A regional hospital trust is tendering for floor-mounted C-arm angiography systems: an X-ray stand that carries tube and detector around the patient, and the patient table that belongs to it. Cardiologists and vascular surgeons need free access to both sides and to the head. Staff must be able to pull the patient clear after a power failure. No single failure may let the detector fall.

The rooms exist already. Power, signals and cooling water come up through two round floor openings, and ceilings carry lamps and monitors. Equipment is wiped with disinfectant daily and must be serviceable in the room for ten years.

The maker builds hospital machinery, 200 systems a year, and buys tube, detector and generator complete. Its mill takes pieces up to 1.4 m long. Its router takes 1.8 m, but cuts only plastics and light metals.

| Need | Target or limit |
|---|---|
| Patient, at any table position | 204 kg |
| Load on a side rail (25 x 10 mm standard) | 400 N |
| Beam rotation about the patient's long axis | at least 90° each way, 40°/s |
| Beam tilt toward head and foot | at least 40° each way |
| Detector travel along the beam | at least 250 mm |
| Stand swings aside | at least 90° each way |
| Body length imaged, from the table's head end | at least 1,450 mm |
| Mattress surface at its lowest; height travel | at most 950 mm; at least 250 mm |
| Table sideways; turned | at least 120 mm; at least 90°, each way |
| Height in any position | at most 2,650 mm |
| Mass without patient | at most 1,300 kg |
| Release without mains | at least 20 min |
| Floor openings | 225 mm, 1,395 mm apart |
| Stand anchors | twelve M20 on a 549.4 mm circle |
| Standards | IEC 60601-1, 60601-2-43 |
| Factory cost without X-ray units and cabinets | €60,000 |

## Design

**1. What loads the machine**

The table's worst case is a 204 kg patient at full reach. With 1,700 mm of long travel, the patient's centre comes 2.2 m from the column: 2.0 kN x 2.2 m = 4.4 kN m. With the top's own weight I estimate 6 kN m. The stand's moving part, about 670 kg, hangs to one side of its floor bearing and gives an estimated 4.4 kN m.

**2. Keeping the head end free**

A stand that turned about a post behind the head would carry the beam off the patient as it swings aside, so it turns on the floor under the isocentre. An L-shaped arm carries a horizontal pivot, and the C slides through a carriage on that pivot.

A C in the plane of the beam is the simple choice, but its inner face would stop the tabletop 690 mm past the beam. I set the C 435 mm to one side. The top can then run about 1.05 m past the beam, up to the pivot arm. For the legs the stand swings aside, and 1,650 mm passes the beam. The price is a standing moment on the pivot, and a C that is in the way on one side.

**3. A swivel less than 100 mm high**

The X-ray head's cover ends 150 mm above the floor when upright, so a tall bearing post is out. A 20 mm baseplate, a 20 mm gear ring and a 35 mm crossed-roller bearing bring the seat to 75 mm. The round end of the foot ends at 96 mm. The bearing's 320 mm bore leaves the floor opening free for cables.

The arm is 1,870 mm long, too much for the mill. I split it 900 mm from the axis into foot and heel, joined by four M16 screws and two dowels. The foot is ductile iron, because I estimate 165 MPa beside a bearing screw. Heel and riser are grey iron.

**4. The C and its carriage**

The C is cast in A356, 200 mm wide, with radii of 690 and 773 mm and a cable duct inside. In steel of the same section, C and offset arm would be nearly three times as heavy and use up most of what the mass limit leaves. Steel of that size wouldn't go on the router either.

Eight load rollers run in side grooves, and four side rollers guide the flanks. Hard strips line the tracks, since aluminium would dent under an estimated 7.7 kN per roller.

A belt could drive the C, but a broken belt lets it run away. I use a toothed segment of module 3. Its gaps are 4.7 + 2 x 3 x tan 20° = 6.9 mm wide at the tips, too narrow for a fingertip.

Where the C runs into the carriage, the covers clear the tooth tips by 785 - 774 = 11 mm, and the teeth could drag a finger in. So the acetal wiper at each mouth has a lip that comes out under the covers and leaves 2 mm over the teeth. Its outer edge is rounded, to lift a finger off them. Near full tilt the detector bracket comes under the upper lip. Its top corner, 780 mm from the C's axis, would strike the lip at 48.7°, so a shallow way is milled there, down to the 774 mm of the tooth tips. The bracket's roof keeps at least 6.7 of its 10 mm.

**5. Torque and force, axis by axis**

Tube, tank, exchanger and collimator give 56 kg m about the isocentre, or 0.55 kN m. The C with its tracks and gear, taken generously as 90 kg, has its centroid 0.52 m from its axis: 0.46 kN m. Neck, cradle and covers add to this; the detector side balances part of it.

| Axis | Needs | Drive gives |
|---|---|---|
| Stand swing | friction and acceleration; the axis is vertical | 500 N m, 10°/s |
| Pivot | C, carriage and arm, 200 kg at up to 0.435 m aside: 0.85 kN m; with 0.55 from the head, 1.0 | 1.4 kN m; 3,000 rpm x 6 / 444 = 40.5°/s |
| C | 0.46 cos 45° + 0.55 sin 45° = 0.71 kN m | 1.1 kN m, 20°/s |
| Detector | about 80 kg: 0.79 kN | 1.8 kN, 89 mm/s |
| Table lift | (204 + 386) kg x 9.81 = 5.8 kN if the whole table rose | 6.0 kN, 20 mm/s |
| Table, lengthwise | friction and acceleration | 250 N, 150 mm/s |

The pivot's taper rollers span 118 mm. About 380 kg acting 0.84 m in front of them gives 3.1 kN m, or 27 kN a bearing.

A belt turns the detector's ball screw, so a second brake sits on the screw itself. Its 1.5 N m on a 5 mm lead holds about 1.9 kN if the belt fails.

**6. A table that carries the patient 2.2 m from its column**

A scissor lift has many pins, and their play grows along the reach. I use a 200 mm square ram in eight size 30 carriages, in two rows 114 mm apart. Each takes 6 kN m / (4 x 0.114 m) = 13 kN, a third of its 38.7 kN rating. The carriages stay in the column, so this holds at every height.

Under the top, each front carriage takes 2.0 kN x 2,411 / 362 / 2 = 6.7 kN from the patient, against 26.5 kN.

The top is phenolic laminate on a foam core. Two steel beams run along its sides, 356 mm apart, and no steel crosses it in the imaged length. The top overhangs them by 1,140 mm. Solid laminate spars stiffen the first 655 mm of that and take the screws; the rest is skins on foam.

The cost aim decides that swivel and cross slide move by hand, held by spring brakes. A tooth brake holds 2,500 N m in the low gap under the turret.

**7. Water and cables through three turning joints**

Slip rings can't carry four water lines, and no axis needs endless turning. The bundle crosses swivel and pivot in loose spirals. It reaches the C through a short hose between two swivelling elbows. A plug pair and dry-break couplings behind a hatch let the C's harness be changed alone.

**8. Touch, stop and rescue**

Foam bumpers with contact strips surround the detector and cover the underside of its bracket. They, the touch sensors and the limit contacts form one chain that cuts the drives. A 1.5 Ah battery opens the tabletop's clutch and both hand brakes at 2.7 A: 1.5 / 2.7 = 0.56 h.

**9. Making 200 a year**

- Castings: sand, with draft and 3 to 4 mm of stock on milled faces.
- Large covers of the stand: 3 mm ABS, vacuum-formed. One-sided tools suit this volume; injection moulds of that size would not pay.
- Control box: small enough to injection-mould.
- Plates and sheet: laser-cut; bearing plates faced on both sides.
- Table frame and ram: welded first, then rail seats ground or milled. The 2,170 mm frame and 1,780 mm rack are too long for the mill, the 3,330 mm top for the router; a shop for them must be found.
- Gears and drive pinions: hobbed, teeth hardened; the C's segment is milled.
- Hose elbows and cable drum: printed.
- Bought: gearmotors, bearings, rails, screws, brakes, X-ray units.

**10. Assembly and service**

1. Build base gear, bearing and stops on the baseplate.
2. Set the L-arm on it, then fit the swivel drive through the foot's hatch.
3. Fit pivot drive, spindle and offset arm.
4. Close the two roller cheeks over the C, then add its drive and lay the stand's harness.
5. Plug the lines into the X-ray head on the bench and cover it. Fit it, then bracket and detector lift.
6. Lay the rest of the C's harness, join the two behind the arm's hatch, check their slack over full travel, then fit the remaining covers.
7. Build the column with its ram on the bench. Set it on the table bearing, then add slides and top.

In service, the gear guard comes off downward with the arm in place, and foot drive and sensor lift out by the hatch.

**11. Check against the brief**

- Patient 204 kg: not yet shown. The ram's carriages take 13 of 38.7 kN, but the jack's 6.0 kN must also beat their friction, and frame, welds and top must be worked out with the safety factors of IEC 60601-1; load test to follow.
- Side rail 400 N: to be tested. With the load at the rail's end, the last 20 mm post sees 400 x 440 / 310 x 102 / 785 = 74 MPa, against a yield of 355; its weld and the beam's wall must be worked out.
- Rotation: met, 105° and 117° against 90°, 40.5°/s against 40.
- Tilt: met, 45° and 50° against 40°.
- Detector travel: met, 300 mm against 250.
- Detector held after one failure: met on the lift for belt, motor and either brake. Missed on pivot and C: each hangs on one pinion, and if that breaks the detector swings down with the C. Before release, each needs a second pinion on its gear, with a brake that holds the load alone; the riser must be widened to take the pivot's, and room for the C's has to be found in the carriage. Ball screw and nut are single, rated 13.5 kN against 0.79 kN; they and their end bearing are to be tested. That doesn't make them double, so the need is missed here too: the lift needs a catch that holds it without the screw. What trips the catch, and where it fits beside the carriages, has to be worked out.
- Stand swing: met, 100° each way against 90°.
- Imaged length: met, 1,650 mm against 1,450, with the stand at the side.
- Mattress: met, 830 mm at its lowest against 950; travel 300 mm against 250.
- Table sideways and turned: met, 140 mm and 180° each way against 120 mm and 90°.
- Height: met; the lift's top corner sweeps to about 2,370 mm against 2,650.
- Mass: met, 1,136 kg against 1,300.
- Release: 33 min against 20 by calculation, to be tested. The battery must be changed before it falls to 0.9 Ah.
- Openings and anchors: met, 225 mm, 1,395 mm apart; twelve M20 on 549.4 mm.
- Standards: to be tested.
- Cost: not costed; a priced parts list is needed. Formed covers, hand-moved table axes and catalogue rails serve it.
- Free access: missed. With the stand at the head, its arm and riser block the head end, and the C takes one side from 110 mm past the beam; swung aside, the stand frees the head but takes a side. The buyer must be asked if that will do; if not, the C needs another place.
- Disinfectant: not shown. Some agents crack ABS, so covers, paint and foam must be tested with the hospital's own.
- Ten years' service: not shown; the life of rollers, screws and moving cables must be worked out.

Weak spots that stay open:
- The foot's 165 MPa is an estimate and needs a strain test.
- With laminate of about 10 GPa and the patient's weight spread over 1.7 m, the head end sags some 20 mm beyond the beams; it must be measured.
- The C's tooth tips can be touched, though not entered. They can drag a finger as far as the lips at the carriage's mouths, which keep it out. How hard skin is pinched there must be tested before release.
- The table lift has little force to spare.
- Both slewing bearings are made or drilled to order, so spares must be stocked.

The model doesn't yet have the second pinions and their brakes, the wider riser or the lift's catch.

design.py (build123d, millimetres) builds the pieces and their assembly, and ends with product, the parts list, where each made piece names the folder of its shop programs. Its other words: bodies: what moves as one, the first standing still; joins: how the copies of a body hold; joints: a tree, each at 0 in the pose drawn; stops: copies that meet at the end of a range; couples: gears, screws, belts and cables; followers: pushed along until they touch; order: each copy with the way it comes from, and how far; show: about six seconds of the product at work; stands: false if it is held, hung or bolted down; mounted: what a wall, door or bench holds; beside: lies by the product; pushed: stays until it is moved on; slings: cloth or cord fast to two bodies; carries: the load of its use; yearly: how many are made in a year; spec: the ratings, loads, sizes and flows of such a product; drives: what moves each axis; tools: tool points with their payload; harnesses: wires and cables with their ends, holds and runs, cut to length. Part 1 of 7:

FILE: design.py
"""Floor-mounted C-arm angiography system: three-axis offset stand with detector lift, and pedestal table."""
import functools
import math
from collections import namedtuple

from build123d import *


# ---------------------------------------------------------------- Axes and pose
ISO = 1070  # isocentre above the floor
FOCUS = 720  # focal spot below the isocentre
SWIVEL = 6
DETECTOR_Z = 410  # detector face above the isocentre, of 170 to 470
TABLE_X = -1395  # table pivot
TOP_Z = 1000  # tabletop, of 780 to 1080
SWIVEL_RANGE = [-100 - SWIVEL, 100 - SWIVEL]
PIVOT_RANGE = [-117, 105]
ARC_RANGE = [-45, 50]
LIFT_RANGE = [170 - DETECTOR_Z, 470 - DETECTOR_Z]
HEIGHT_RANGE = [780 - TOP_Z, 1080 - TOP_Z]
CROSS = 140
LONG_RANGE = [-900, 800]

# ---------------------------------------------------------------- Shop sizes
DRAFT = 1.5  # sand castings
STOCK, GRIND = 4, 0.5  # on their milled faces, and on ground or skimmed steel
FACING = 2.5  # on each side of a plate that carries a bearing
SKIN, SEAM = 3, 0.1  # wall of the formed covers, and the gap at their rims
RIM_GAP = 1  # under the rim of a deep cover that is seated by its crown
SHUT_OFF = 3  # lean of the faces on which the halves of a mould close
SPACER_D, SPACER_WALL, RAIL_SPACER_D = 12, 3, 25
LEAD_IN, EDGE_BREAK = 0.5, 0.3
DOWEL_PRESS, DOWEL_SLIDE, DOWEL_SLOT = 7.98, 8.03, 10  # reamed holes, and the length of the slot in rings and cheeks
PITCH = {3: 0.5, 4: 0.7, 5: 0.8, 6: 1, 8: 1.25, 10: 1.5, 12: 1.75, 16: 2}
CLEAR = {3: 3.4, 4: 4.5, 5: 5.5, 6: 6.6, 8: 9, 10: 11, 12: 13.5, 16: 17.5}
HEAD = {3: 5.5, 4: 7, 5: 8.5, 6: 10, 8: 13, 10: 16, 12: 18, 16: 24}  # ISO 4762
SINK = {3: 6.5, 4: 8, 5: 10, 6: 11, 8: 15, 10: 20, 12: 20, 16: 28}
CONE = {4: 9.4, 5: 11.5, 6: 14, 8: 18.5, 10: 23}  # countersinks for ISO 10642
SOCKET = {3: 2.5, 4: 3, 5: 4, 6: 5, 8: 6, 10: 8, 12: 10, 16: 14}
SMALL_SOCKET = {4: 2.5, 5: 3, 6: 4, 8: 5, 10: 6}
KEY = {8: (2, 1), 10: (3, 1.4), 14: (5, 2.3), 25: (8, 3.3), 32: (10, 3.3)}  # DIN 6885: width, and depth in the hub

# ---------------------------------------------------------------- Drives
MODULE, ARC_MODULE = 4, 3  # the arc's tooth gaps are too narrow for a fingertip
BASE_TEETH, PIVOT_TEETH, ARC_TEETH = 144, 80, 514
Pinion = namedtuple("Pinion", "module teeth face hub_d hub_l bore")
SWIVEL_PINION = Pinion(MODULE, 18, 20, 50, 16, 25)
PIVOT_PINION = Pinion(MODULE, 18, 36, 56, 22, 32)
ARC_PINION = Pinion(ARC_MODULE, 38, 20, 50, 16, 25)
LONG_PINION = Pinion(2, 30, 20, 34, 12, 14)
SENSOR_PINION = Pinion(MODULE, 17, 12, 28, 12, 8)
ARC_SENSOR_PINION = SENSOR_PINION._replace(module=ARC_MODULE, teeth=32)
Gearmotor = namedtuple("Gearmotor", "half height pilot bolts motor length shoulder pinion")
SWIVEL_DRIVE = Gearmotor(45, 78, 82, 72, 60, 190, 6, SWIVEL_PINION)
PIVOT_DRIVE = Gearmotor(60, 108, 85, 96, 100, 215, 6, PIVOT_PINION)
ARC_DRIVE = Gearmotor(45, 78, 60, 72, 76, 200, 4, ARC_PINION)
LONG_DRIVE = Gearmotor(35, 54, 40, 54, 52, 150, 4, LONG_PINION)
SENSOR_D, SENSOR_L, SENSOR_PILOT, SENSOR_BOLTS, SENSOR_SHAFT = 36, 40, 14, 26, 54
Guide = namedtuple("Guide", "width height pitch screw sink top gap block_w block_l along across thread depth")
GUIDE_20 = Guide(20, 17.5, 60, 5, 8.5, 30, 4.6, 44, 77, 36, 32, 5, 6)
GUIDE_25 = Guide(23, 22, 60, 6, 9, 40, 5.5, 48, 84, 35, 35, 6, 8)
GUIDE_30 = Guide(28, 26, 80, 8, 12, 45, 6, 60, 98, 40, 40, 8, 10)
TIE_H, PILLARS, PILLAR_T = 8, {"loop": (1164, -205), "port": (1124, -475)}, 14
BOARDS, BOARD_MARGIN, BOARD_T, BOARD_LIFT = {"Stand board": (110, 80), "Table board": (150, 120)}, 5, 1.6, 8

# ---------------------------------------------------------------- Base and L-arm; origin on the floor
PLATE_D, PLATE_T, FLOOR_HOLE = 600, 20, 225
ANCHOR_CIRCLE, ANCHOR_HOLE, ANCHOR_SINK = 549.4, 22, 38  # twelve M20 floor bolts
BASE_CIRCLE, BASE_T, BASE_BORE = 527, 20, 310
Slewing = namedtuple("Slewing", "bore race outer width inner_circle outer_circle sink")
BASE_BEARING = Slewing(320, 405, 490, 35, 356, 456, 11)
BEARING_Z = PLATE_T + BASE_T
FOOT_SEAT, FOOT_RING, FOOT_RING_GAP, FOOT_PLUG_D = BEARING_Z + BASE_BEARING.width, (324, 388), (0, 30), 25  # the cables leave their loop by the gap in the ring
LOOP_TRAY_T = 2
FOOT_R, FOOT_Z, DISC_TOP, FOOT_HALF, FOOT_WALL, HEEL_X = 315, 22, 96, 138, 12, 1555
RISER_X, RISER_BACK, RISER_HALF, KNEE_Z = 1380, 1518, 130, 440
DISC_PLAN = [(-FOOT_R, -FOOT_R, FOOT_R), (62, -FOOT_R, FOOT_R), (640, -85, 40), (640, 85, 40), (62, FOOT_R, FOOT_R), (-FOOT_R, FOOT_R, FOOT_R)]
FOOT_SIDE = [(-80, -50), (1600, -50), (1600, KNEE_Z + 40), (RISER_X + 40, KNEE_Z + 40), (1170, 250, 80), (380, 186, 400), (-80, 73)]
KNEE_PAD, KNEE_HOLE, KNEE_HOLE_X = 28, 100, 1470
JOINT_X, JOINT_T, JOINT_WAY = 900, 25, (50, 160)  # foot and heel are two castings, so that each fits the mill
SOLE_X, SOLE_HALF, SOLE_Z, SOLE_T, SOLE_SPOT = (249, 1500), 120, 55, 10, 26
SOLE_HORN = 25  # degrees to each side: the front of the sole plate follows the bearing, and its two horns meet the buffers
BASE_STOP, BASE_STOP_SCREWS, BASE_STOP_GRIP, BASE_BUFFER_STUD = (65, 30, 35), (-5, 18), 24, 10
SOLE_SCREWS = [(x, y) for x in (410, 720, 1030, 1300) for y in (-106, 106)]
SOLE_DOWELS = [(565, -106), (565, 106)]
SOLE_BOSSES, SOLE_RIB = SOLE_SCREWS + SOLE_DOWELS, 28
SWIVEL_DRIVE_AT, SWIVEL_SENSOR_AT = -9, 16  # degrees round the base gear
HATCH_X, HATCH_HALF, HATCH_T = (240, 690), 110, 2  # gearmotor and sensor lift out through it, with their pinions
PINION_GUARD_Z, PINION_GUARD = 15, [(195, 261, 3), (500, 140, 10)]
SENSOR_PLATE_T = 4
RISER_WALL, RISER_FLOOR, RISER_SEAT = 14, 1402, 1405
RISER_OUTLINE = [(-RISER_HALF, KNEE_Z - 5, 16), (RISER_HALF, KNEE_Z - 5, 16), (RISER_HALF, ISO + RISER_HALF, RISER_HALF), (-RISER_HALF, ISO + RISER_HALF, RISER_HALF)]
RISER_BOSSES = [(y, z) for y in (-102, 102) for z in (600, 1085)]
RISER_COVER = 33
FIXTURE_D, FIXTURE_HOLES = 9, [(-92, 1010), (92, 1010), (92, 850), (-45, 790)]  # for milling
PIVOT_SENSOR_AT = 27  # degrees from the plumb line
GUARD_R, GUARD_LOW, GUARD_DEPTH, GUARD_T = 180, 775, 43, 2
GUARD_OUTLINE = [(-124, GUARD_LOW, 25), (124, GUARD_LOW, 25), (GUARD_R, ISO - 20, GUARD_R), (GUARD_R, ISO + GUARD_R, GUARD_R), (-GUARD_R, ISO + GUARD_R, GUARD_R), (-GUARD_R, ISO - 20, GUARD_R)]
GUARD_BORE, GUARD_GAP = 334, 0.6

# ---------------------------------------------------------------- Pivot and offset arm; origin at the isocentre
ARC_Y = -435  # the arc's middle plane
HUB_BACK, HUB_WALL, HUB_BORE, HUB_CIRCLE = 1326, 26, 180, 216
TAPER_BORE, TAPER_OUTER, TAPER_WIDTH = 100, 150, 32  # 32020
TAPER_X, CUP_SEAT = (1222, 1308), TAPER_OUTER - 0.04  # N7
SPINDLE_BORE, SPINDLE_PILOT, SPINDLE_CIRCLE, SPINDLE_THREAD, SPINDLE_TIP, SEAL_BORE = 66, 90, 130, 95, 1202, 120
GEAR_X, GEAR_FACE = 1341, 34
PIVOT_STOP_R, PIVOT_STOP_AT, STOP_GROOVE, PIVOT_OVERRUN = 134, 35, (26, 13), 5  # the groove in the gear ends so many degrees past the range, which leaves the brake its way
ARM_HALF, ARM_WALL, NOSE_X, COLLAR_HALF = 175, 14, 1006, 113
ARM_PLAN = [(900, ARC_Y + COLLAR_HALF, 50), (900, ARC_Y - COLLAR_HALF, 50), (1270, ARC_Y - COLLAR_HALF, 70), (1320, -230, 300), (1320, 260), (1113, 260), (1034, ARC_Y + COLLAR_HALF, 20)]
HUB_PROFILE = [(1140, 0), (1140, 168), (1205, 180, 150), (1285, 218, 60), (HUB_BACK + STOCK, 186, 18), (HUB_BACK + STOCK, 0)]
TONGUE_X, TONGUE_HALF, TONGUE_Z, TONGUE_WAY = 935, 80, 140, (104, 210)
ARM_PORT_X, ARM_PORT_Y, PORT_D = 1135, -552, 70
ARM_HATCH, ARM_HATCH_AT, ARM_HATCH_LEAN, ARM_HATCH_RIM = (240, 190), (1303, -350), 9, 20  # hand hole in the arm's back
DRUM_D, DRUM_WALL, DRUM_L, DRUM_SPAN, DRUM_TIE_AT, DRUM_TIE_Z = 104, 6, 86, (-15, 200), -240, 65  # the pivot's cable loop winds on it
CHEEK_T, CHEEK_FROM, CHEEK_TO, CHEEK_R = 15, -15, 28, 717
Follower = namedtuple("Follower", "d width flange collar collar_l stud pitch length")
LOAD_ROLLER, SIDE_ROLLER = Follower(32, 14, 23, 15, 11, 12, 1.5, 25), Follower(22, 12, 17.5, 13, 10, 10, 1, 23)  # KRVE32 and KRE22
ECCENTRIC, ROLLER_GAP = 0.5, 0.6
ROLLER_R, ROLLERS_AT = 731, {-12.5: 120, -9: 60, 21: 60, 24.5: 120}  # place on the arc: turn of the eccentric, which sets each pair to opposite tracks
BLOCK_R, BLOCK_L, BLOCK_T, BLOCK_HALF = 776, 98, 25, 102
NUT_NOTCH_X, NUT_NOTCH_Y, NUT_NOTCH_R = (14, 62), 70, 7  # with room for the setting key
WIPER, WIPERS_AT, WIPER_SCREWS = (29, 10, 20), (min(ROLLERS_AT) - 1.9, max(ROLLERS_AT) + 1.9), [(-8, 0), (8, 0)]
ARC_BUFFER, ARC_BUFFER_STUD, ARC_BUFFER_Y = (20, 20), 8, 69  # one on each groove wiper
ARC_STOP, ARC_STOP_R, ARC_STOP_SCREWS = (40, 20, 20), 730, [(-10, 0), (10, 0)]
END_WIPER_T, END_WIPER_X, WIPER_GAP = 5, (-46, 30), 2
MOUTH_LIP = (7, 45, 3)  # thickness, reach, and fall along the arc's curve: it comes out under the collar covers, 2 above the teeth
COLLAR_R = 785
COLLAR_OUTLINE = [(600, -225, 30), (850, -292, 50), (925, -178, 60), (NOSE_X - 2, -178, 30), (NOSE_X - 2, 340, 190), (790, 482, 110), (600, 382, 30)]
COLLAR_SCREWS = [(830, -170), (900, -20), (900, 190), (790, 330)]
HOSE_D, ELBOW_WALL, ELBOW_BEND, ELBOW_LEG, ELBOW_RISE, CUFF_L = 104, 4, 70, 125, 82, 26
SPIGOT_D, SWIVEL_RING_T, SWIVEL_PLAY = 84, 10, 0.3

# ---------------------------------------------------------------- Arc and X-ray head; origin at the isocentre
ARC_IN, ARC_STEP, ARC_OUT = 690, 713, 773  # radii
ARC_HALF, SPINE_HALF, GROOVE_HALF, TROUGH_HALF = 100, 77, 57, 40
GROOVE_FILLET = 8  # at the root of the lip that the rollers bear on
ARC_END_X, GROOVE_END, TROUGH_R = 110, 77, 746
DUCT_R, DUCT_HALF = (699, 737), 40
TRACK_T, TRACK_PLAY, SIDE_TRACK_T, SIDE_TRACK_END, FILLER_T = 4, 0.5, 1.5, 81, 28
TRACK_Y, TRACK_W, TRACK_SCREW_Y, LIP_SINK = GROOVE_HALF + GROOVE_FILLET, (27, 14), (84.5, 70), 0.9  # inner and outer track
TRACK_SCREWS_AT = (range(-72, 73, 24), (-75.5, 75.5))  # beside the rollers' path, and beyond its ends
TRACK_R = [ROLLER_R + side * ((LOAD_ROLLER.d + TRACK_PLAY) / 2 + TRACK_T) for side in (-1, 1)]  # the groove's walls
ARC_STOCK, SEAT_END, SEAT_CUTTER = 3, 61, 100
CORE_WINDOWS = (-60, -36, -12, 12, 36, 60)
RACK_END, RACK_T, RACK_R, RACK_SCREW_R = 171 * 180 / ARC_TEETH, 20, 746.5, 760
RACK_SCREWS_AT = [tooth * 360 / ARC_TEETH for tooth in range(-77, 78, 14)]  # each under a tooth
ARC_DRIVE_AT, ARC_SENSOR_AT = 4, -5
STRAP_AT, STRAP_R, STRAP_HALF, STRAP_WINDOW = 5, 655, 72, (76, 104)
ARC_ELBOW_Y, ARM_ELBOW_Y, HOSE_BORE, CUFF_D = -600, -630, 78, 102
ARC_ELBOW_LEAN = 25  # degrees back from upright
NECK_TURN_Y, NECK_END_Y, NECK_Z, NECK_R, NECK_CIRCLE = -325, -200, -705, 97, 150
NECK_WAIST, NECK_STEP, STRIP_T, STRIP_Z, STRIP_END_Y = 92, 717, 5, (-759, -711), -262
NECK_WAY, NECK_WAY_Z, NECK_BUNDLE, NECK_GROMMET_T = (88, 40), -710, 28, 8
END_SCREWS = [(-62, 727), (-24, 746), (24, 746), (62, 727)]  # across the arc, and from the pivot axis
CRADLE_T, CRADLE_HALF, CRADLE_Z, CRADLE_END = 10, 90, -855, 175
CRADLE_PATH = [(NECK_END_Y + CRADLE_T / 2, -622), (NECK_END_Y + CRADLE_T / 2, CRADLE_Z + CRADLE_T / 2), (CRADLE_END, CRADLE_Z + CRADLE_T / 2)]
CRADLE_BEND, CRADLE_HOLE = 15, 110
CRADLE_CHEEK = [(NECK_END_Y, -640, 4), (-180, -640, 4), (-100, -814, 30), (86, -814, 4), (86, -858, 4), (20, -898, 20), (-130, -898, 10), (-130, CRADLE_Z, 2), (NECK_END_Y, CRADLE_Z, CRADLE_BEND + CRADLE_T)]
PORT_Z, SEAM_Z, CAP_Z, BOWL_Z, RIM_T, TUBE_DRAFT = -630, -400, -335, -920, 6, 3
# Tube cover: height, half length, half width, fullness, depth of the scoop
TUBE_ROWS = [(CRADLE_Z, 232, 218, 3.1, 0), (-790, 244, 226, 3.2, 0), (-725, 243, 226, 3.3, 5), (-660, 233, 220, 3.4, 16), (-595, 219, 210, 3.6, 20), (-530, 203, 197, 3.8, 17), (-465, 185, 182, 4, 9), (SEAM_Z, 166, 166, 4.2, 0)]

# ---------------------------------------------------------------- Detector lift; origin at the isocentre
BRACKET_Y, BRACKET_Z, BRACKET_WALL, BRACKET_SEAT = -312, (592, 772), 10, 20
BRACKET_X, BRACKET_KNEE, BRACKET_DRAFT, CABLE_X = -170, -435, 1.1, -137
BRACKET_PLAN = [(ARC_END_X + 8, -542, 14), (ARC_END_X + 8, BRACKET_Y + 5, 14), (BRACKET_X, BRACKET_Y + 5, 14), (BRACKET_X, BRACKET_KNEE, 20), (BRACKET_X + BRACKET_KNEE + 542, -542, 20)]
EAR_X, BUMPER_T, BRACKET_PORT = 152, 20, 28
BUMPER_PLAN = [(ARC_END_X + 14, -564, 14), (ARC_END_X + 14, BRACKET_Y, 10), (-188, BRACKET_Y, 10), (-188, -449, 28), (-73, -564, 28)]
BRACKET_SWITCH_PATH = [(-166, BRACKET_Y), (-166, -440), (-64, -542), (ARC_END_X, -542)]
BRACKET_FLOOR_T, BRACKET_LEAD_Y, BRACKET_BOSS = 8, -410, (-10, ARC_Y, 742)
BRACKET_FACE_X, BRACKET_COVER_T = BRACKET_X + 4, 2
SADDLE_Z, SADDLE_Y, SADDLE_T, FIN_X, CABLE_GAP = (595, 760), -275, 16, (128, 148), (678, 722)
LIFT_RAIL_X, LIFT_RAIL_L, LIFT_RAIL_Z, LIFT_BLOCKS_Z = 85, 470, 768, (637, 718)
SPINE_Y = SADDLE_Y + GUIDE_20.top
SPINE_T, SPINE_W, SPINE_TOP = 15, 112, 1140
TRAY_Z, TRAY_T, TRAY_HALF, TRAY_TAIL = 485, 20, 216, 168
DECK_Z = TRAY_Z + TRAY_T
PANEL_Y, PANEL_HALF, PANEL_T, HEADER_Z = -295, 125, 2, 1132
FINGER_GAP, LIFT_BUFFER_D = 30, 20  # left over and under the saddle at the ends of travel
WEIGHT_Z = (SADDLE_Z[1] - LIFT_RANGE[0] + FINGER_GAP, 1150)
PLEAT_X, PLEAT_DEPTH, PLEATS, PLEAT_T = (119, 149.5), 16, 14, 0.6  # covers of the two slots
SCREW_Y, SCREW_Z, MOTOR_PLATE_T, BELT_Z = -197, 1025, 20, 1070
MOTOR_PLATE_X = (-75, 134)
MOTOR_X, MOTOR_SHIFT = 83.7, 2  # centres for the belt of 285, and the motor's travel each way to tension it
BRAKE_Z, BRAKE_PLATE_T, BRAKE_WAY, SCREW_BRAKE, SCREW_TIP = 1111, 15, 16, (60, 18), 102
SCREW_KEYS_Z, SCREW_KEY_L = (54, 93), 14
PULLEY_D = (19.1, 53.5)  # HTD 3M, 20 and 56 teeth
NUT_BLOCK_H, NUT_D, NUT_CIRCLE = 40, 28, 38
SUPPORT_PILOT, SUPPORT_CIRCLE, MOTOR_PILOT, MOTOR_CIRCLE = 36, 44, 50, 70  # FK12, and a 60 mm servo flange
LIFT_HALF, LIFT_TOP, LIFT_CORNER, BAND_Y, BAND_T = 160, 1195, 45, (-305, -265), 10
LIFT_SIDE = [(-330, 440), (-72, 440), (-122, LIFT_TOP - 5, 110), (-330, LIFT_TOP + 2)]
GUSSET_X, GUSSET_T = (-55, 45), 10
HOOD_H, HOOD_END_Y, HOOD_POSTS = 125, -130, [(-90, 110), (90, 110)]
HOOD_PLAN = [(-168, -250, 95), (168, -250, 95), (232, 236, 100), (-232, 236, 100)]
HOOD_NOTCH = (158, -74, 40)  # half width, end, corner
DETECTOR_HALF, DETECTOR_NOSE, DETECTOR_CORNER, SHOULDER_Z, DETECTOR_PORT = 215, 196, 36, 420, (110, -150)
UPPER_BUMPER, COLLISION_RING, RING_GRIP = (244, 44), (227, 34), (200, 14)  # half width and height; length and height of the ring's finger recess
SWITCH_T, SWITCH_W, RING_SWITCH_HALF, LEAD_WAY = 5, 12, 207, 8  # contact strips in the bumpers
RING_LEAD, LEAD_NOTCH_X = (-LEAD_WAY, RING_SWITCH_HALF, SHOULDER_Z), 80

# ---------------------------------------------------------------- Table; origin on the floor at its pivot
TABLE_PLATE_D, TABLE_CIRCLE = 440, 392
TABLE_BEARING = Slewing(160, 228, 295, 35, 184, 270, 11)
TURRET_Z, TURRET_T, TAIL_X, TAIL_HALF = 60, 20, -402, 148
WALL_Y, WALL_T, WALL_X, WALL_TOP, WALL_TAB = 140, 20, (-260, 120), 600, 97
WALL_GROOVE, WALL_GROOVE_Z, GROOVE_FIT, CUTTER_R, BRIDGE_SHIM_T = 3, 378, 0.2, 11, 2  # rails and carriages are pushed to one flank of their grooves as they are screwed down
WALL_SCREWS_X, WALL_DOWELS_X = (-235, -150, -60, 20, 95), (-195, 58)
RAM, RAM_WALL, RAM_Z, RAM_GROOVE, RAM_NOTCH = 200, 10, (304, 821), 2, (-78, 40)
RAM_RAIL_X, RAM_RAIL_L, RAM_BLOCKS_Z, RAM_STOP_Z = 58, 516, (437, 551), 470
WALL_GROOVES = {-RAM_RAIL_X: GUIDE_30.block_w + GROOVE_FIT, RAM_RAIL_X: GUIDE_30.block_w + 1}  # only the first locates its carriages
RAM_PORT, CORD_HOLE = (-RAM / 2, 64, 727), 16
SLEEVE_D, SLEEVE_WALL, SLEEVE_L = 150, 3, 340
HEAD_X, HEAD_HALF, HEAD_Z, HEAD_T, HEAD_GROOVE = (-450, 214), 228, 772, 20, 1
HEAD_GUSSET_Y, HEAD_GUSSET_T, HEAD_GUSSET_H, GUIDE_HOOD_TOP, GUIDE_HOOD_LIP = 82, 10, (15, 120), 826, 16
TOE_GUARD_Z, TOE_GUARD_T = (82, 240), 2
JACK_X, JACK_H, JACK_SCREW_L, BRIDGE_Z, BRIDGE_W, BRIDGE_T, JACK_NUT_D = -200, 90, 366, 395, 100, 30, 56
PEDESTAL_X, PEDESTAL_HALF, PEDESTAL_Z, PEDESTAL_T, PEDESTAL_BEND = (-465, 195), 250, (190, 517), 1.5, 45
PEDESTAL_MID, PEDESTAL_H = sum(PEDESTAL_X) / 2, PEDESTAL_Z[1] - PEDESTAL_Z[0] - 1
PEDESTAL_POSTS = [(x, z) for x in (-60, 60) for z in (235, 365)]
BELLOWS_FOLDS = (520, 534, 548, 562, 578, 598, 626, 690, 768)
CROSS_RAIL_X, CROSS_RAIL_L, CROSS_BLOCKS_Y = (-425, 130), 456, (-43, 43)
CROSS_RAIL_Z = HEAD_Z + HEAD_T - HEAD_GROOVE
SLIDE_Z = CROSS_RAIL_Z + GUIDE_25.top
SLIDE_X, SLIDE_HALF, SLIDE_T, SLIDE_SINK = (-950, 295), 232, 20 - GRIND, 6
SLIDE_COVER_X, SLIDE_COVER_Y, SLIDE_COVER_TOP, SLIDE_COVER_T, SLIDE_COVER_LIP = (-945, -280), (-156, 124), 888, 1, 18
SKIRT_H, SKIRT_T, SKIRT_Z, SKIRT_STRAP_X, SKIRT_STRAP = 60, 20, 828, -52, (36, 3)
BEAM_Z = SLIDE_Z + SLIDE_T + GUIDE_25.top
BEAM_X, BEAM_Y, BEAM_W, BEAM_H, BEAM_WALL = (-1065, 1105), 203, 50, 70, 6
LONG_RAIL_L, LONG_BLOCKS_X = 2170, (-211, 151)  # the carriages stand over the column
LONG_DRIVE_X, LONG_RACK_X, LONG_RACK, LONG_RACK_Z = -40, (-880, 900), 20, 920
RACK_SHIM_T, RACK_SCREWS_X = 2, range(-800, 801, 200)
FRAME_TIE_X, FRAME_TIE_Z = (390, 470), (945, 951)  # no steel crosses the top beyond it
STOP_LUG_X, STOP_LUG_L, STOP_LUG_Z = (1055, 1085), 48, (900, 940)
CORNER_X, CORNER_Y, CORNER_Z = (-1078, -994), (-290, -96), 903
TOP_SKIN, TOP_CORE, WASHER_D, WELL_D, EDGE_BAND_T = 3, 17, 18, 20, 1
SPAR_X, SPAR_Y = (-1030, 1760), (180, 230)  # solid webs that take the screws and carry the overhang, beside the beam's field
TOP_HALF = [(-1085, 300, 30), (835, 300, 30), (890, 230, 30), (1800, 230, 150), (1960, 130, 150), (2245, 130, 90)]
MATTRESS_HALF = [(-1072, 288, 60), (745, 288, 300), (905, 224, 300), (1795, 224, 150), (1955, 124, 150), (2238, 124, 90)]
MATTRESS_T = 50
SIDE_RAIL, SIDE_RAIL_X, SIDE_RAIL_Y, SIDE_RAIL_Z = (10, 25), (-985, 800), 325, 942  # standard 25 x 10 accessory rail
SIDE_RAIL_POSTS = range(-880, 671, 310)
HEAD_RAIL_X, HEAD_RAIL_Y, HEAD_RAIL_GAP, HEAD_RAIL_SINK = (1130, 1780), sum(SPAR_Y) / 2, 18, 8
POLE_X, POLE_Y, POLE_COLLAR_Z, POLE_TOP, POLE_D, POLE_ROD, HOOK_HALF = -940, -357, 1316, 1815, 20, 14, 125
BOX_X, BOX, BOX_WALL, BOX_DRAFT, BOX_Z = -705, (130, 80, 150), 3, 1, 872
BOX_FLANGE, GASKET_T, SEAL_WASHER_T, BOX_SCREW_X, BOX_HOLE, BUTTON_Z = 4, 1, 2, 17, 16.5, 63
CORD_D, CLIP_REACH = 7, 16
KEYPAD, KEYPAD_Z, KEYPAD_BOSS, KEY_PITCH = (96, 72), 110, 12, 23
CLAMP_L, CLAMP_Y, CLAMP_Z = 50, (-372, -317), (912, 972)
CABLE_TRAY_L, TRAY_SHEET = 92, 3
RING_BRAKE, RING_BRAKE_H, ARMATURE_T, BRAKE_LEAD_AT = (300, 350), 28, 12, -75
PEDAL, PEDAL_LEAD_AT, PEDAL_R, PEDAL_WAY = (150, 220, 40), 52.5, 900, 6  # the foot switch lies at the physician's side
BATTERY, BATTERY_AT, BATTERY_EAR = (80, 160, 28), (-860, 25), 14
SCALE, READ_HEAD, READ_GAP = (350, 10, 1.7), (60, 20), 1.3
RAIL_BRAKE, BRAKE_RAIL_L = GUIDE_25._replace(block_w=70), 380
SWIVEL_STOP_R, SWIVEL_STOP_D, SWIVEL_STOP_L, STOP_SLOT_W, STOP_FLATS = 197, 16, 55, 16.6, 24
TABLE_STOP, TABLE_STOP_PITCH = (25, 40, 37), 20
STOP_BLOCK, RAM_STOP_H, CROSS_STOP_H, LONG_STOP_H, BUFFER_D, BUFFER_H, BUFFER_STUD = (40, 50), 37, 34, 80, 30, 20, 20

# ================================================================ Sketches and features
X, Y, Z = Vector(1, 0, 0), Vector(0, 1, 0), Vector(0, 0, 1)
CUT = Mode.SUBTRACT


def tan(degrees):
    return math.tan(math.radians(degrees))


def polar(r, degrees):
    return r * math.cos(math.radians(degrees)), r * math.sin(math.radians(degrees))


def circle_of(d, count, first=0):
    return [polar(d / 2, first + 360 * k / count) for k in range(count)]


def corners_of(a, b):
    return [(u * a / 2, v * b / 2) for u in (-1, 1) for v in (-1, 1)]


def rect(u0, u1, v0, v1, r=0):
    return [(u0, v0, r), (u1, v0, r), (u1, v1, r), (u0, v1, r)]


def square(half, r=0):
    return rect(-half, half, -half, half, r)


def centred(length, width, r=0):
    return rect(-length / 2, length / 2, -width / 2, width / 2, r)


def both_sides(half):
    return [(u, -v, r) for u, v, r in half] + half[::-1]


def at_x(x):
    """Sketch plane of y and z."""
    return Plane.YZ.offset(x)


def at_y(y):
    """Sketch plane of x and z; it looks toward -y."""
    return Plane.XZ.offset(-y)


def at_z(z):
    return Plane.XY.offset(z)


def frame(at, z=Z, x=None):
    z = Vector(z)
    return Plane(at, x_dir=x if x is not None else (X if abs(z.X) < 1e-9 else Y if abs(z.Y) < 1e-9 else Z.cross(z)), z_dir=z).location


def rounding(before, corner, after, r):
    """Start, middle and end of the arc that rounds a corner."""
    a, b = (corner - before).normalized(), (after - corner).normalized()
    turn = math.acos(max(-1, min(1, a.dot(b))))
    leg = r * math.tan(turn / 2)
    return [corner - a * leg, corner + (b - a).normalized() * (r / math.cos(turn / 2) - r), corner + b * leg] if r > 0 else [corner]


def linked(spans):
    """Arcs, and the straight lines between them."""
    edges = []
    for span, following in zip(spans, spans[1:]):
        if len(span) == 3:
            edges.append(Edge.make_three_point_arc(*span))
        if (following[0] - span[-1]).length > 1e-6:
            edges.append(Edge.make_line(span[-1], following[0]))
    return Wire(edges)


def outline(corners, inset=0):
    """A face through corners (u, v, radius), drawn in all round by inset."""
    points, n = [Vector(*c[:2]) for c in corners], len(corners)
    sense = math.copysign(1, sum(points[k - 1].cross(points[k]).Z for k in range(n)))
    spans = []
    for k, c in enumerate(corners):
        a, b = (points[k] - points[k - 1]).normalized(), (points[(k + 1) % n] - points[k]).normalized()
        p = points[k] + Z.cross(a + b) * (sense * inset / (1 + a.dot(b)))
        r = c[2] - inset * sense * math.copysign(1, a.cross(b).Z) if len(c) > 2 and c[2] else 0
        spans.append(rounding(p - a, p, p + b, r))
    return Face(linked(spans + spans[:1]))


def route(points, r):
    """An open line through points, bent to the radius r at each."""
    p = [Vector(q) for q in points]
    return linked([p[:1], *(rounding(*three, r) for three in zip(p, p[1:], p[2:])), p[-1:]])


def prism(corners, plane, depth, inset=0):
    return Solid.extrude(plane * outline(corners, inset), plane.z_dir * depth)


def pan(corners, plane, depth, draft, edge=0, wall=0):
    """A drafted body that stands on plane, its far edge rounded; with wall, the room inside it."""
    deep = depth - math.copysign(wall, depth)
    body = Solid.make_loft([(plane.offset(h) * outline(corners, wall + abs(h) * tan(draft))).outer_wire() for h in (0, deep)], True)
    far = [e for e in body.edges() if abs(plane.to_local_coords(e @ 0.5).Z - deep) < 1e-3]
    return body.fillet(edge - wall, far) if edge > wall else body


def two_pans(corners, plane, half, draft, edge=0):
    """A body drafted both ways from the parting plane."""
    return pan(corners, plane, half, draft, edge) + pan(corners, plane, -half, draft, edge)


def cuboid(x0, x1, y0, y1, z0, z1):
    return Solid.make_box(x1 - x0, y1 - y0, z1 - z0, Plane((x0, y0, z0)))


def cylinder(d, at, way, length):
    return Solid.make_cylinder(d / 2, length, Plane(frame(at, way)))


def swept(section, start, end, inset=0):
    """A section (across the arc, radius) swept about the arc's axis; angles rise from +x toward +z."""
    c, s = polar(1, start)
    face = Plane((0, ARC_Y, 0), x_dir=Y, z_dir=(s, 0, -c)) * outline(section, inset)
    return Solid.revolve(face, end - start, Axis((0, 0, 0), -Y))


def on_arc(r, degrees, across=0):
    x, z = polar(r, degrees)
    return Vector(x, ARC_Y + across, z)


def radial(degrees):
    return on_arc(1, degrees, -ARC_Y)


def block(*sizes, mode=Mode.ADD):
    add(cuboid(*sizes), mode=mode)


def rod(d, length, at=(0, 0, 0), way=Z, mode=Mode.ADD):
    add(cylinder(d, at, way, length), mode=mode)


def bore(d, length, at=(0, 0, 0), way=Z):
    rod(d, length, at, way, CUT)


def pad(corners, plane, depth, mode=Mode.ADD):
    extrude(plane * outline(corners), depth, dir=plane.z_dir, mode=mode)


def keyway(d, z0, z1):
    width, depth = KEY[d]
    block(0, d / 2 + depth, -width / 2, width / 2, z0, z1, mode=CUT)


def spin(profile):
    """Revolves corners (radius, z) about z."""
    revolve(Plane.XZ * outline(profile), Axis.Z)


def eased(profile, size=LEAD_IN):
    """An anticlockwise profile with a lead-in chamfer on each square outside corner."""
    points, out = [Vector(p) for p in profile], []
    for before, p, after in zip(points[-1:] + points, points, points[1:] + points[:1]):
        a, b = (p - before).normalized(), (after - p).normalized()
        out += [p - a * size, p + b * size] if a.cross(b).Z > 0.99 and p.X > 5 else [p]
    return [(p.X, p.Y) for p in out]


def ring(inner, outer, z0, z1):
    return [(inner / 2, z0), (outer / 2, z0), (outer / 2, z1), (inner / 2, z1)]


def gear_face(module, teeth):
    """Involute teeth, 20 degrees, with a tooth on +x and a twentieth of the module as backlash."""
    r = module * teeth / 2
    base, root, tip = r * math.cos(math.radians(20)), r - 1.25 * module, r + module
    roll = lambda q: math.degrees(math.tan(math.acos(base / q)) - math.acos(base / q))
    half = lambda q: 90 / teeth - math.degrees(module / 40 / r) + roll(r) - roll(max(q, base))
    low, spans = max(base, root), []
    corner = module * (math.pi / 4 - 1.25 * tan(20) + 1 / 40)  # of the hob's tooth, which leaves the root fillet
    left = lambda q: 180 / teeth - math.degrees((corner - math.sqrt(q * q - root * root)) / r + math.acos(root / q))
    foot = [(root + h * module, left(root + h * module) + math.degrees(web * module / root)) for h, web in ((0, 0.04), (0.12, 0.04), (0.5, 0.02))] if teeth < 25 else [(root, half(root))]
    rising = [foot, [(q, half(q)) for q in (low, (low + tip) / 2, tip)]]
    for k in range(teeth):
        flank = lambda side, span: [Vector(*polar(q, 360 * k / teeth + side * a)) for q, a in span]
        spans += [flank(-1, span) for span in rising] + [flank(1, span[::-1]) for span in rising[::-1]]
    return Face(linked(spans + spans[:1]))


def fold(path, thickness, bend, plane, width):
    """Sheet bent along the middle line path, with the inner radius bend."""
    p = [Vector(q) for q in path]
    ways = [(b - a).normalized() for a, b in zip(p, p[1:])]
    sides = []
    for side in (0.5, -0.5):
        edge = []
        for q, a, b in zip(p, ways[:1] + ways, ways + ways[-1:]):
            q, turn = q + Z.cross(a + b) * (side * thickness / (1 + a.dot(b))), a.cross(b).Z * side
            edge.append((q.X, q.Y, 0 if abs(turn) < 1e-9 else bend if turn > 0 else bend + thickness))
        sides.append(edge)
    pad(sides[0] + sides[1][::-1], plane, width)


# ================================================================ Places and fastenings
# Each link has its own frame. A fastening is stated once; it gives the screws and the holes in every piece.
# Cap screws are of class 12.9. Screws and nuts in metal get medium threadlocker, but for those of covers and earth wires.
FLOOR = Location()
STAND = Rot(0, 0, SWIVEL)
CENTRE = STAND * Pos(0, 0, ISO)
TABLE = Pos(TABLE_X, 0, 0)
Link = namedtuple("Link", "body frame")
Drilling = namedtuple("Drilling", "kind at way d depth through")  # kind: clear, sink, cone (its depth lies above it), tap or ream
COPIES, DRILLINGS, STEPS, SCREWS = {}, {}, {}, {}


def point(location, p):
    return (location * Pos(Vector(p))).position


def direction(location, way):
    return point(location, way) - location.position


def on(link, seat):
    return Link(link.body, link.frame * seat)


def place(piece, link, *locations):
    """Adds copies of a piece to a link, and gives their names."""
    have = COPIES.setdefault(piece, [])
    have += [(link.body, link.frame * at) for at in locations or [FLOOR]]
    return [f"{piece}-{k + 1}" for k in range(len(have) - max(len(locations), 1), len(have))]


def note_holes(piece, link, seats, kind, d, start, depth, through):
    """Holes along -z of each seat. Of a piece with several copies, the first seats are those of the first copy; a pair of pieces takes half each."""
    if isinstance(piece, tuple):
        for name, share in zip(piece, (seats[:len(seats) // 2], seats[len(seats) // 2:])):
            note_holes(name, link, share, kind, d, start, depth, through)
    elif piece:
        back = COPIES[piece][0][1].inverse() * link.frame
        for seat in seats[:max(1, len(seats) // len(COPIES[piece]))]:
            DRILLINGS.setdefault(piece, []).append(Drilling(kind, point(back * seat, -Z * start), direction(back * seat, -Z), d, depth, through))


def seats_at(places, points, z=0):
    """Screw seats at points (x, y) of each place; the heads lie toward its +z."""
    return [at * Pos(x, y, z) for at in (places if isinstance(places, list) else [places]) for x, y in points]


def seats(points, head):
    return [frame(p, head) for p in points]


def fasten(label, link, size, where, through, into, wall=0, sink=0, kind="ISO4762", room=0):
    """Screws of size (d, length) at the seats where, through [(piece, thickness)] into a tapped piece; wall: tapped right through."""
    d, length = size
    piece = f"{dict(ISO4762='Cap screw', ISO7380='Button screw', ISO10642='Countersunk screw', ISO4026='Set screw')[kind]} M{d}x{length}"
    SCREWS[piece] = (kind, d, length)
    names, grip = place(piece, link, *where), 0
    if kind == "ISO10642":
        note_holes(through[0][0], link, where, "cone", CONE[d], 1.12 * d - CONE[d] / 2, sink, False)
    elif sink:
        note_holes(through[0][0], link, where, "sink", SINK[d], -sink, sink, False)
    for name, thickness in through:
        if name:
            note_holes(name, link, where, "clear", CLEAR[d], grip, thickness, True)
        grip += thickness
    if into:
        note_holes(into, link, where, "tap", d, grip, wall or math.ceil(length - grip + 2 * PITCH[d]), bool(wall))
    put_in(label, link, names, where, length + sink + room + 2)
    return names


def put_in(label, link, names, where, travel):
    """Steps of assembly for small parts that go in along -z of their seats."""
    ways = {}
    for name, seat in zip(names, where):
        ways.setdefault(tuple(round(v, 6) for v in direction(link.frame * seat, Z)), []).append(name)
    STEPS.setdefault(label, []).extend({"put": group, "from": list(way), "travel": travel} for way, group in ways.items())


def dowel(label, link, where, first, second, wall=0, deep=12, shim=(None, 0)):
    """Dowels 8 x 24 across a joint face: pressed into the piece toward -z of the seats, sliding in the other; wall."""
    names = place("Dowel", link, *[seat * Pos(0, 0, -deep) for seat in where])
    note_holes(first, link, where, "ream", DOWEL_PRESS, 0, deep + 1, False)
    note_holes(shim[0], link, [seat * FLIP for seat in where], "clear", CLEAR[8], 0, shim[1], True)
    note_holes(second, link, [seat * FLIP for seat in where], "ream", DOWEL_SLIDE, shim[1], wall or 13, bool(wall))
    put_in(label, link, names, where, 20)
    JOINS.extend([name, f"{first}-1", "press"] for name in names)


def plug(label, link, where, piece, kind="Hole plug"):
    """Flush plugs in the mouths of screw holes."""
    names = place(kind, link, *where)
    put_in(label, link, names, where, 40)
    JOINS.extend([name, f"{piece}-1", "press"] for name in names)


def screw_in(piece, link, where, into, d, depth, through=False):
    """Bought parts that screw in by their own stud."""
    note_holes(into, link, where, "tap", d, 0, depth, through)
    put_in(f"{piece} in {into}", link, place(piece, link, *where), where, depth + 2)


def pilot_depth(hole):
    return hole.depth + (3 * PITCH[hole.d] if hole.kind == "tap" else 2)


def drill(piece):
    """Cuts the holes that the fastenings give this piece."""
    for kind in ("sink", "cone", "clear", "tap", "ream"):
        tools = []
        for hole in (h for h in DRILLINGS.get(piece, []) if h.kind == kind):
            r, deep = hole.d / 2, hole.depth + 2 * hole.through
            mouth = [(r + 1, deep + 1), (r + 1, 1 / tan(59))] if deep else [(r, 1)]
            side = mouth + [(r, 0), (0, -r)] if kind == "cone" else [(r, 1), (r, -deep), (0, -deep)]
            if kind in ("tap", "ream") and not hole.through:
                core = r - (PITCH[hole.d] / 2 if kind == "tap" else 0)
                side[1:] = [(r, -deep), (core, -deep)] * (core < r) + [(core, -pilot_depth(hole)), (0, -pilot_depth(hole) - core / tan(59))]
            tools.append(frame(hole.at, -hole.way) * Solid.revolve(Plane.XZ * outline([(0, side[0][1]), *side]), 360, Axis.Z))
        if tools:
            add(tools, mode=CUT)


def sliding_holes(piece):
    return [hole for hole in DRILLINGS[piece] if hole.d == DOWEL_SLIDE]


def dowel_slot(piece):
    """Draws the second dowel hole out along the line from the first: one dowel places the piece, the other only clocks it."""
    first, hole = sliding_holes(piece)
    pad(centred(DOWEL_SLOT, hole.d, hole.d / 2), Plane(frame(hole.at, hole.way, hole.at - first.at)), pilot_depth(hole), CUT)


FLIP = Rot(180, 0, 0)
JOINS = []


def pitch_radius(teeth, module=MODULE):
    return module * teeth / 2


def foot_height(x):
    (x0, z0, *_), (x1, z1, *_) = next(pair for pair in zip(FOOT_SIDE[4:], FOOT_SIDE[3:]) if pair[0][0] <= max(x, FOOT_SIDE[-1][0]))
    return z0 + (z1 - z0) * (x - x0) / (x1 - x0)


def on_foot(x):
    """A place on the foot's sloping top."""
    along = Vector(1, 0, foot_height(x + 1) - foot_height(x))
    return frame((x, 0, foot_height(x)), along.cross(Y), along)


def in_mesh(axle, teeth, wheel, wheel_teeth):
    """The axle, turned until its pinion's teeth stand in the wheel's gaps."""
    there, back = point(wheel.inverse(), axle.position), point(axle.inverse(), wheel.position)
    phase = math.degrees(math.atan2(there.Y, there.X)) * wheel_teeth / 360 * direction(axle, Z).dot(direction(wheel, Z))
    return axle * Rot(0, 0, math.degrees(math.atan2(back.Y, back.X)) - (0.5 - phase) % 1 * 360 / teeth)


def fit_pinion(rotor, link, axle, shaft, piece, pinion, shoulder):
    """A shaft with its pinion and set screw, as a body of its own."""
    turning, seat = Link(rotor, link.frame), axle * Pos(0, 0, shoulder)
    ROTORS[rotor] = (link, axle)
    place(shaft, turning, axle)
    first = place(piece, turning, seat) == [f"{piece}-1"]
    spot = seat * frame((0, pinion.bore / 2 + 10, pinion.hub_l / 2), Y)
    fasten(rotor, turning, (5, 10), [spot], [], None, kind="ISO4026", room=10)
    if first:
        wall = (pinion.hub_d - pinion.bore) / 2
        note_holes(piece, turning, [spot], "tap", 5, 10 - wall, wall, True)


def fit_drive(name, link, at, drive, wheel, wheel_teeth):
    place(f"{name} gearmotor", link, at)
    axle = in_mesh(at, drive.pinion.teeth, wheel, wheel_teeth) if wheel_teeth else at * wheel
    fit_pinion(f"{name.lower()} pinion", link, axle, f"{name} output shaft", f"{name} pinion", drive.pinion, drive.shoulder)


def fit_sensor(name, link, at, wheel, wheel_teeth, through, length, sink=0, shoulder=18, piece="Sensor pinion", pinion=SENSOR_PINION):
    """An absolute encoder with its limit contact, driven by the axis's own gear."""
    first = place("Angle sensor", link, at) == ["Angle sensor-1"]
    fit_pinion(f"{name} sensor", link, in_mesh(at, pinion.teeth, wheel, wheel_teeth), "Sensor shaft", piece, pinion, shoulder)
    fasten(f"{name} sensor case", link, (4, length), seats_at(at, circle_of(SENSOR_BOLTS, 2), through[1]), [through], "Angle sensor" if first else None, sink=sink)


def rail_holes(guide, length):
    count = int((length - 16) // guide.pitch) + 1
    return [(guide.pitch * (k - (count - 1) / 2), 0) for k in range(count)]


def fit_rails(name, link, places, guide, length, screw, into, wall):
    place(f"{name} rail", link, *places)
    grip = guide.height - guide.sink
    fasten(f"{name} rails", link, (guide.screw, screw), seats_at(places, rail_holes(guide, length), grip), [(f"{name} rail", grip)], into, wall, guide.sink)


def fit_carriages(name, link, places, guide, screw, through, sink=0):
    place(f"{name} carriage", link, *places)
    holes = corners_of(guide.along, guide.across)
    fasten(f"{name} carriages", link, (guide.thread, screw), seats_at(places, holes, guide.top + sum(t for _, t in through)), through, None, sink=sink)
    note_holes(f"{name} carriage", link, seats_at(places, holes, guide.top), "tap", guide.thread, 0, guide.depth, False)


def fit_rollers(label, piece, roller, where, into, wall):
    """Cam followers in reamed holes; each is turned on its eccentric until it bears, and locked by its nut."""
    nuts = [seat * FLIP * Pos(ECCENTRIC, 0, wall) for seat in where]
    put_in(label, OFFSET, place(piece, OFFSET, *where), where, roller.length + 2)
    for name, seat in zip(place(f"{piece} nut", OFFSET, *nuts), nuts):
        STEPS[label].append({"put": [name], "path": [[round(v, 6) for v in direction(OFFSET.frame * seat, move)] for move in (Z * (roller.length - wall + 1.5), X * 40)]})
    if into:
        note_holes(into, OFFSET, where, "ream", roller.collar, 0, wall, True)


def fit_stops(name, link, places, height, plate, buffers=True):
    """Steel blocks, screwed through a plate; the buffer looks along x of each place."""
    piece, label = f"{name} stop", f"{name} stops on {plate[0]}"
    put_in(label, link, place(piece, link, *places), places, 150)
    fasten(label, link, (10, 35), seats_at([at * FLIP for at in places], [(0, -13), (0, 13)], plate[1]), [plate], piece if buffers else None, kind="ISO10642")
    if buffers:
        screw_in("End buffer", link, [at * frame((STOP_BLOCK[0] / 2, 0, height - BUFFER_D / 2), X) for at in places], piece, 8, BUFFER_STUD + 3)


def fit_earth(link, into, seat, wall=0, key=None):
    """A screw for the ring terminal of an earth wire alone, on bare metal; the wire leaves along x of the seat."""
    name, = fasten(f"earth of {into}", link, (5, 10), [seat * Pos(0, 0, 1)], [(None, 1)], into, wall)
    EARTHS[key or into] = (name, Link(link.body, link.frame * seat))


def fit_cover(label, link, where, cover, spacer, length, screw, into, wall=0, under=()):
    """A cover on spacer sleeves; where: the seats on its outside."""
    sleeves = [seat * Pos(0, 0, -SKIN - length) for seat in where]
    names = place(spacer, link, *sleeves)
    put_in(f"{label} spacers", link, names, [seat * FLIP for seat in sleeves], 150)
    JOINS.extend([name, f"{cover}-1", "glue"] for name in names)
    fasten(label, link, (5, screw), where, [(cover, SKIN), (None, length), *under], into, wall, kind="ISO7380")


def fit_ties(link, into, where, wall=0):
    """Saddles for cable ties; the bundle runs along x of each seat."""
    names = place("Tie mount", link, *where.values())
    put_in(f"ties in {into}", link, names, where.values(), 15)
    fasten(f"ties in {into}", link, (5, 12), [seat * Pos(0, 0, 3) for seat in where.values()], [(None, 3)], into, wall, kind="ISO7380")
    TIES.update({key: (name, link.frame * seat) for name, (key, seat) in zip(names, where.items())})


def board_holes(name):
    return corners_of(*(size - 2 * BOARD_MARGIN for size in BOARDS[name]))


def fit_board(name, link, at, into):
    feet = seats_at(at, board_holes(name))
    screw_in("Board standoff", link, feet, into, 3, 8)
    place(name, link, at * Pos(0, 0, BOARD_LIFT))
    fasten(name, link, (3, 6), [foot * Pos(0, 0, BOARD_LIFT + BOARD_T) for foot in feet], [], None)


ROTORS, TIES, EARTHS = {}, {}, {}
BASE, L_ARM = Link("floor", FLOOR), Link("L-arm", STAND)
OFFSET, ARC, LIFT = (Link(body, CENTRE) for body in ("offset arm", "arc", "detector"))
PLINTH, COLUMN, RISING, SLIDE, TOP = (Link(body, TABLE) for body in ("floor", "column", "ram", "cross slide", "tabletop"))

# ---------------------------------------------------------------- Axis 1
BASE_ANCHORS, TABLE_ANCHORS = circle_of(ANCHOR_CIRCLE, 12, 15), circle_of(TABLE_CIRCLE, 8, 22.5)
BASE_GEAR = Pos(0, 0, PLATE_T)
place("Baseplate", BASE)
place("Floor ring", BASE)
place("Base gear", BASE, BASE_GEAR)
place("Loop tray", BASE, BASE_GEAR)
place("Slewing outer ring", BASE, Pos(0, 0, BEARING_Z))
place("Slewing inner ring", L_ARM, Pos(0, 0, BEARING_Z))
for piece in ("Foot", "Heel", "Foot hatch", "Sole plate", "Pinion guard", "Riser", "Riser cover", "Guard plate", "Gear guard", "Gear hood"):
    place(piece, L_ARM)
FOOT_SCREWS = circle_of(BASE_BEARING.inner_circle, 12)  # their wells pass to either side of the beam's ridges
FOOT_GRIP = 16
fasten("base gear", BASE, (12, 35), seats_at(FLOOR, circle_of(BASE_CIRCLE, 12), BEARING_Z), [("Base gear", BASE_T)], "Baseplate", PLATE_T)
dowel("slewing dowels", BASE, seats_at(FLOOR, circle_of(BASE_BEARING.outer_circle, 2), BEARING_Z), "Base gear", "Slewing outer ring")
fasten("slewing ring", BASE, (10, 40), seats_at(FLOOR, circle_of(BASE_BEARING.outer_circle, 12, 15), BEARING_Z + 22), [("Slewing outer ring", 22)], "Base gear", BASE_T, BASE_BEARING.sink)
BASE_STOP_AXIS = SOLE_Z + SOLE_T / 2 - BEARING_Z
BASE_STOPS_AT = {side: travel + SWIVEL + side * SOLE_HORN for side, travel in zip((-1, 1), SWIVEL_RANGE)}  # they end the swivel, by motor or by hand
BASE_STOPS = [frame((*polar(BASE_CIRCLE / 2, a), BEARING_Z), Z, polar(1, a + side * 90)) * Pos(BUFFER_H + BASE_STOP[0] / 2, 0, 0) for side, a in BASE_STOPS_AT.items()]
place("Base stop", BASE, *BASE_STOPS)
screw_in("Base buffer", BASE, [at * frame((-BASE_STOP[0] / 2, 0, BASE_STOP_AXIS), -X) for at in BASE_STOPS], "Base stop", 8, BASE_BUFFER_STUD + 3)
fasten("base stops", BASE, (10, 40), seats_at(BASE_STOPS, [(x, 0) for x in BASE_STOP_SCREWS], BASE_STOP_GRIP), [("Base stop", BASE_STOP_GRIP)], "Base gear", BASE_T, BASE_STOP[2] - BASE_STOP_GRIP)
fasten("foot", L_ARM, (10, 35), seats_at(FLOOR, FOOT_SCREWS, FOOT_SEAT + FOOT_GRIP), [("Foot", FOOT_GRIP)], "Slewing inner ring", sink=50, kind="ISO10642")
dowel("foot dowels", L_ARM, seats([(x, y, FOOT_SEAT) for x, y in circle_of(BASE_BEARING.inner_circle, 2, 105)], -Z), "Foot", "Slewing inner ring")
BASE_WAYS = circle_of(BASE_CIRCLE, 2, 90 - SWIVEL)  # the whole stand is set on its anchored baseplate, and screwed down through these holes as the arm is turned
plug("foot plugs", L_ARM, seats_at(FLOOR, [(x, y) for x, y in FOOT_SCREWS if x < 100] + BASE_WAYS, DISC_TOP), "Foot", "Foot plug")  # the bearing's screws go in from above
fasten("sole plate", L_ARM, (10, 30), seats([(x, y, SOLE_Z) for x, y in SOLE_SCREWS], -Z), [("Sole plate", SOLE_T)], ("Foot", "Heel"))
SOLE_TOP = SOLE_Z + SOLE_T
dowel("sole dowels", L_ARM, seats([(x, y, SOLE_TOP) for x, y in SOLE_DOWELS], -Z), "Foot", "Sole plate", SOLE_T)  # with those of both rings they hold the gear centres to 0.15
SWIVEL_SEAT = frame((*polar(pitch_radius(BASE_TEETH + SWIVEL_PINION.teeth), SWIVEL_DRIVE_AT), SOLE_TOP), -Z, X)
SWIVEL_SENSOR = frame((*polar(pitch_radius(BASE_TEETH + SENSOR_PINION.teeth), SWIVEL_SENSOR_AT), SOLE_TOP + SENSOR_PLATE_T), -Z, X)
fit_drive("Swivel", L_ARM, SWIVEL_SEAT, SWIVEL_DRIVE, STAND.inverse() * BASE_GEAR, BASE_TEETH)
fasten("swivel gearmotor", L_ARM, (8, 80), seats_at(SWIVEL_SEAT * FLIP, corners_of(SWIVEL_DRIVE.bolts, SWIVEL_DRIVE.bolts), 70), [("Swivel gearmotor", 70)], "Sole plate", SOLE_T, SWIVEL_DRIVE.height - 70)
place("Sensor foot", L_ARM, SWIVEL_SENSOR)
fit_sensor("swivel", L_ARM, SWIVEL_SENSOR, STAND.inverse() * BASE_GEAR, BASE_TEETH, ("Sensor foot", SENSOR_PLATE_T), 10, shoulder=22)
fasten("sensor foot", L_ARM, (5, 12), seats_at(SWIVEL_SENSOR * FLIP, [(52, -20), (0, -52)]), [("Sensor foot", SENSOR_PLATE_T)], "Sole plate", SOLE_T, kind="ISO7380")
fit_cover("pinion guard", L_ARM, seats([(x, y, PINION_GUARD_Z) for x, y in ((385, 15), (470, -95), (470, 95))], -Z), "Pinion guard", "Sole spacer", SOLE_Z - PINION_GUARD_Z - SKIN, 50, "Sole plate", SOLE_T)
fasten("foot hatch", L_ARM, (5, 12), seats_at([on_foot(HATCH_X[0] + 10), on_foot(HATCH_X[1] - 10)], [(0, -85), (0, 85)], HATCH_T), [("Foot hatch", HATCH_T)], "Foot", FOOT_WALL, kind="ISO7380")
fasten("heel", L_ARM, (16, 50), seats([(JOINT_X + JOINT_T, y, z) for y in (-78, 78) for z in (92, 188)], X), [("Heel", JOINT_T)], "Foot", JOINT_T)
dowel("heel dowels", L_ARM, seats([(JOINT_X, y, 140) for y in (-105, 105)], X), "Foot", "Heel")
fasten("riser", L_ARM, (16, 50), seats([(x, y, KNEE_Z - KNEE_PAD) for x in (1425, 1490) for y in (-85, 85)], -Z), [("Heel", KNEE_PAD)], "Riser", 34)
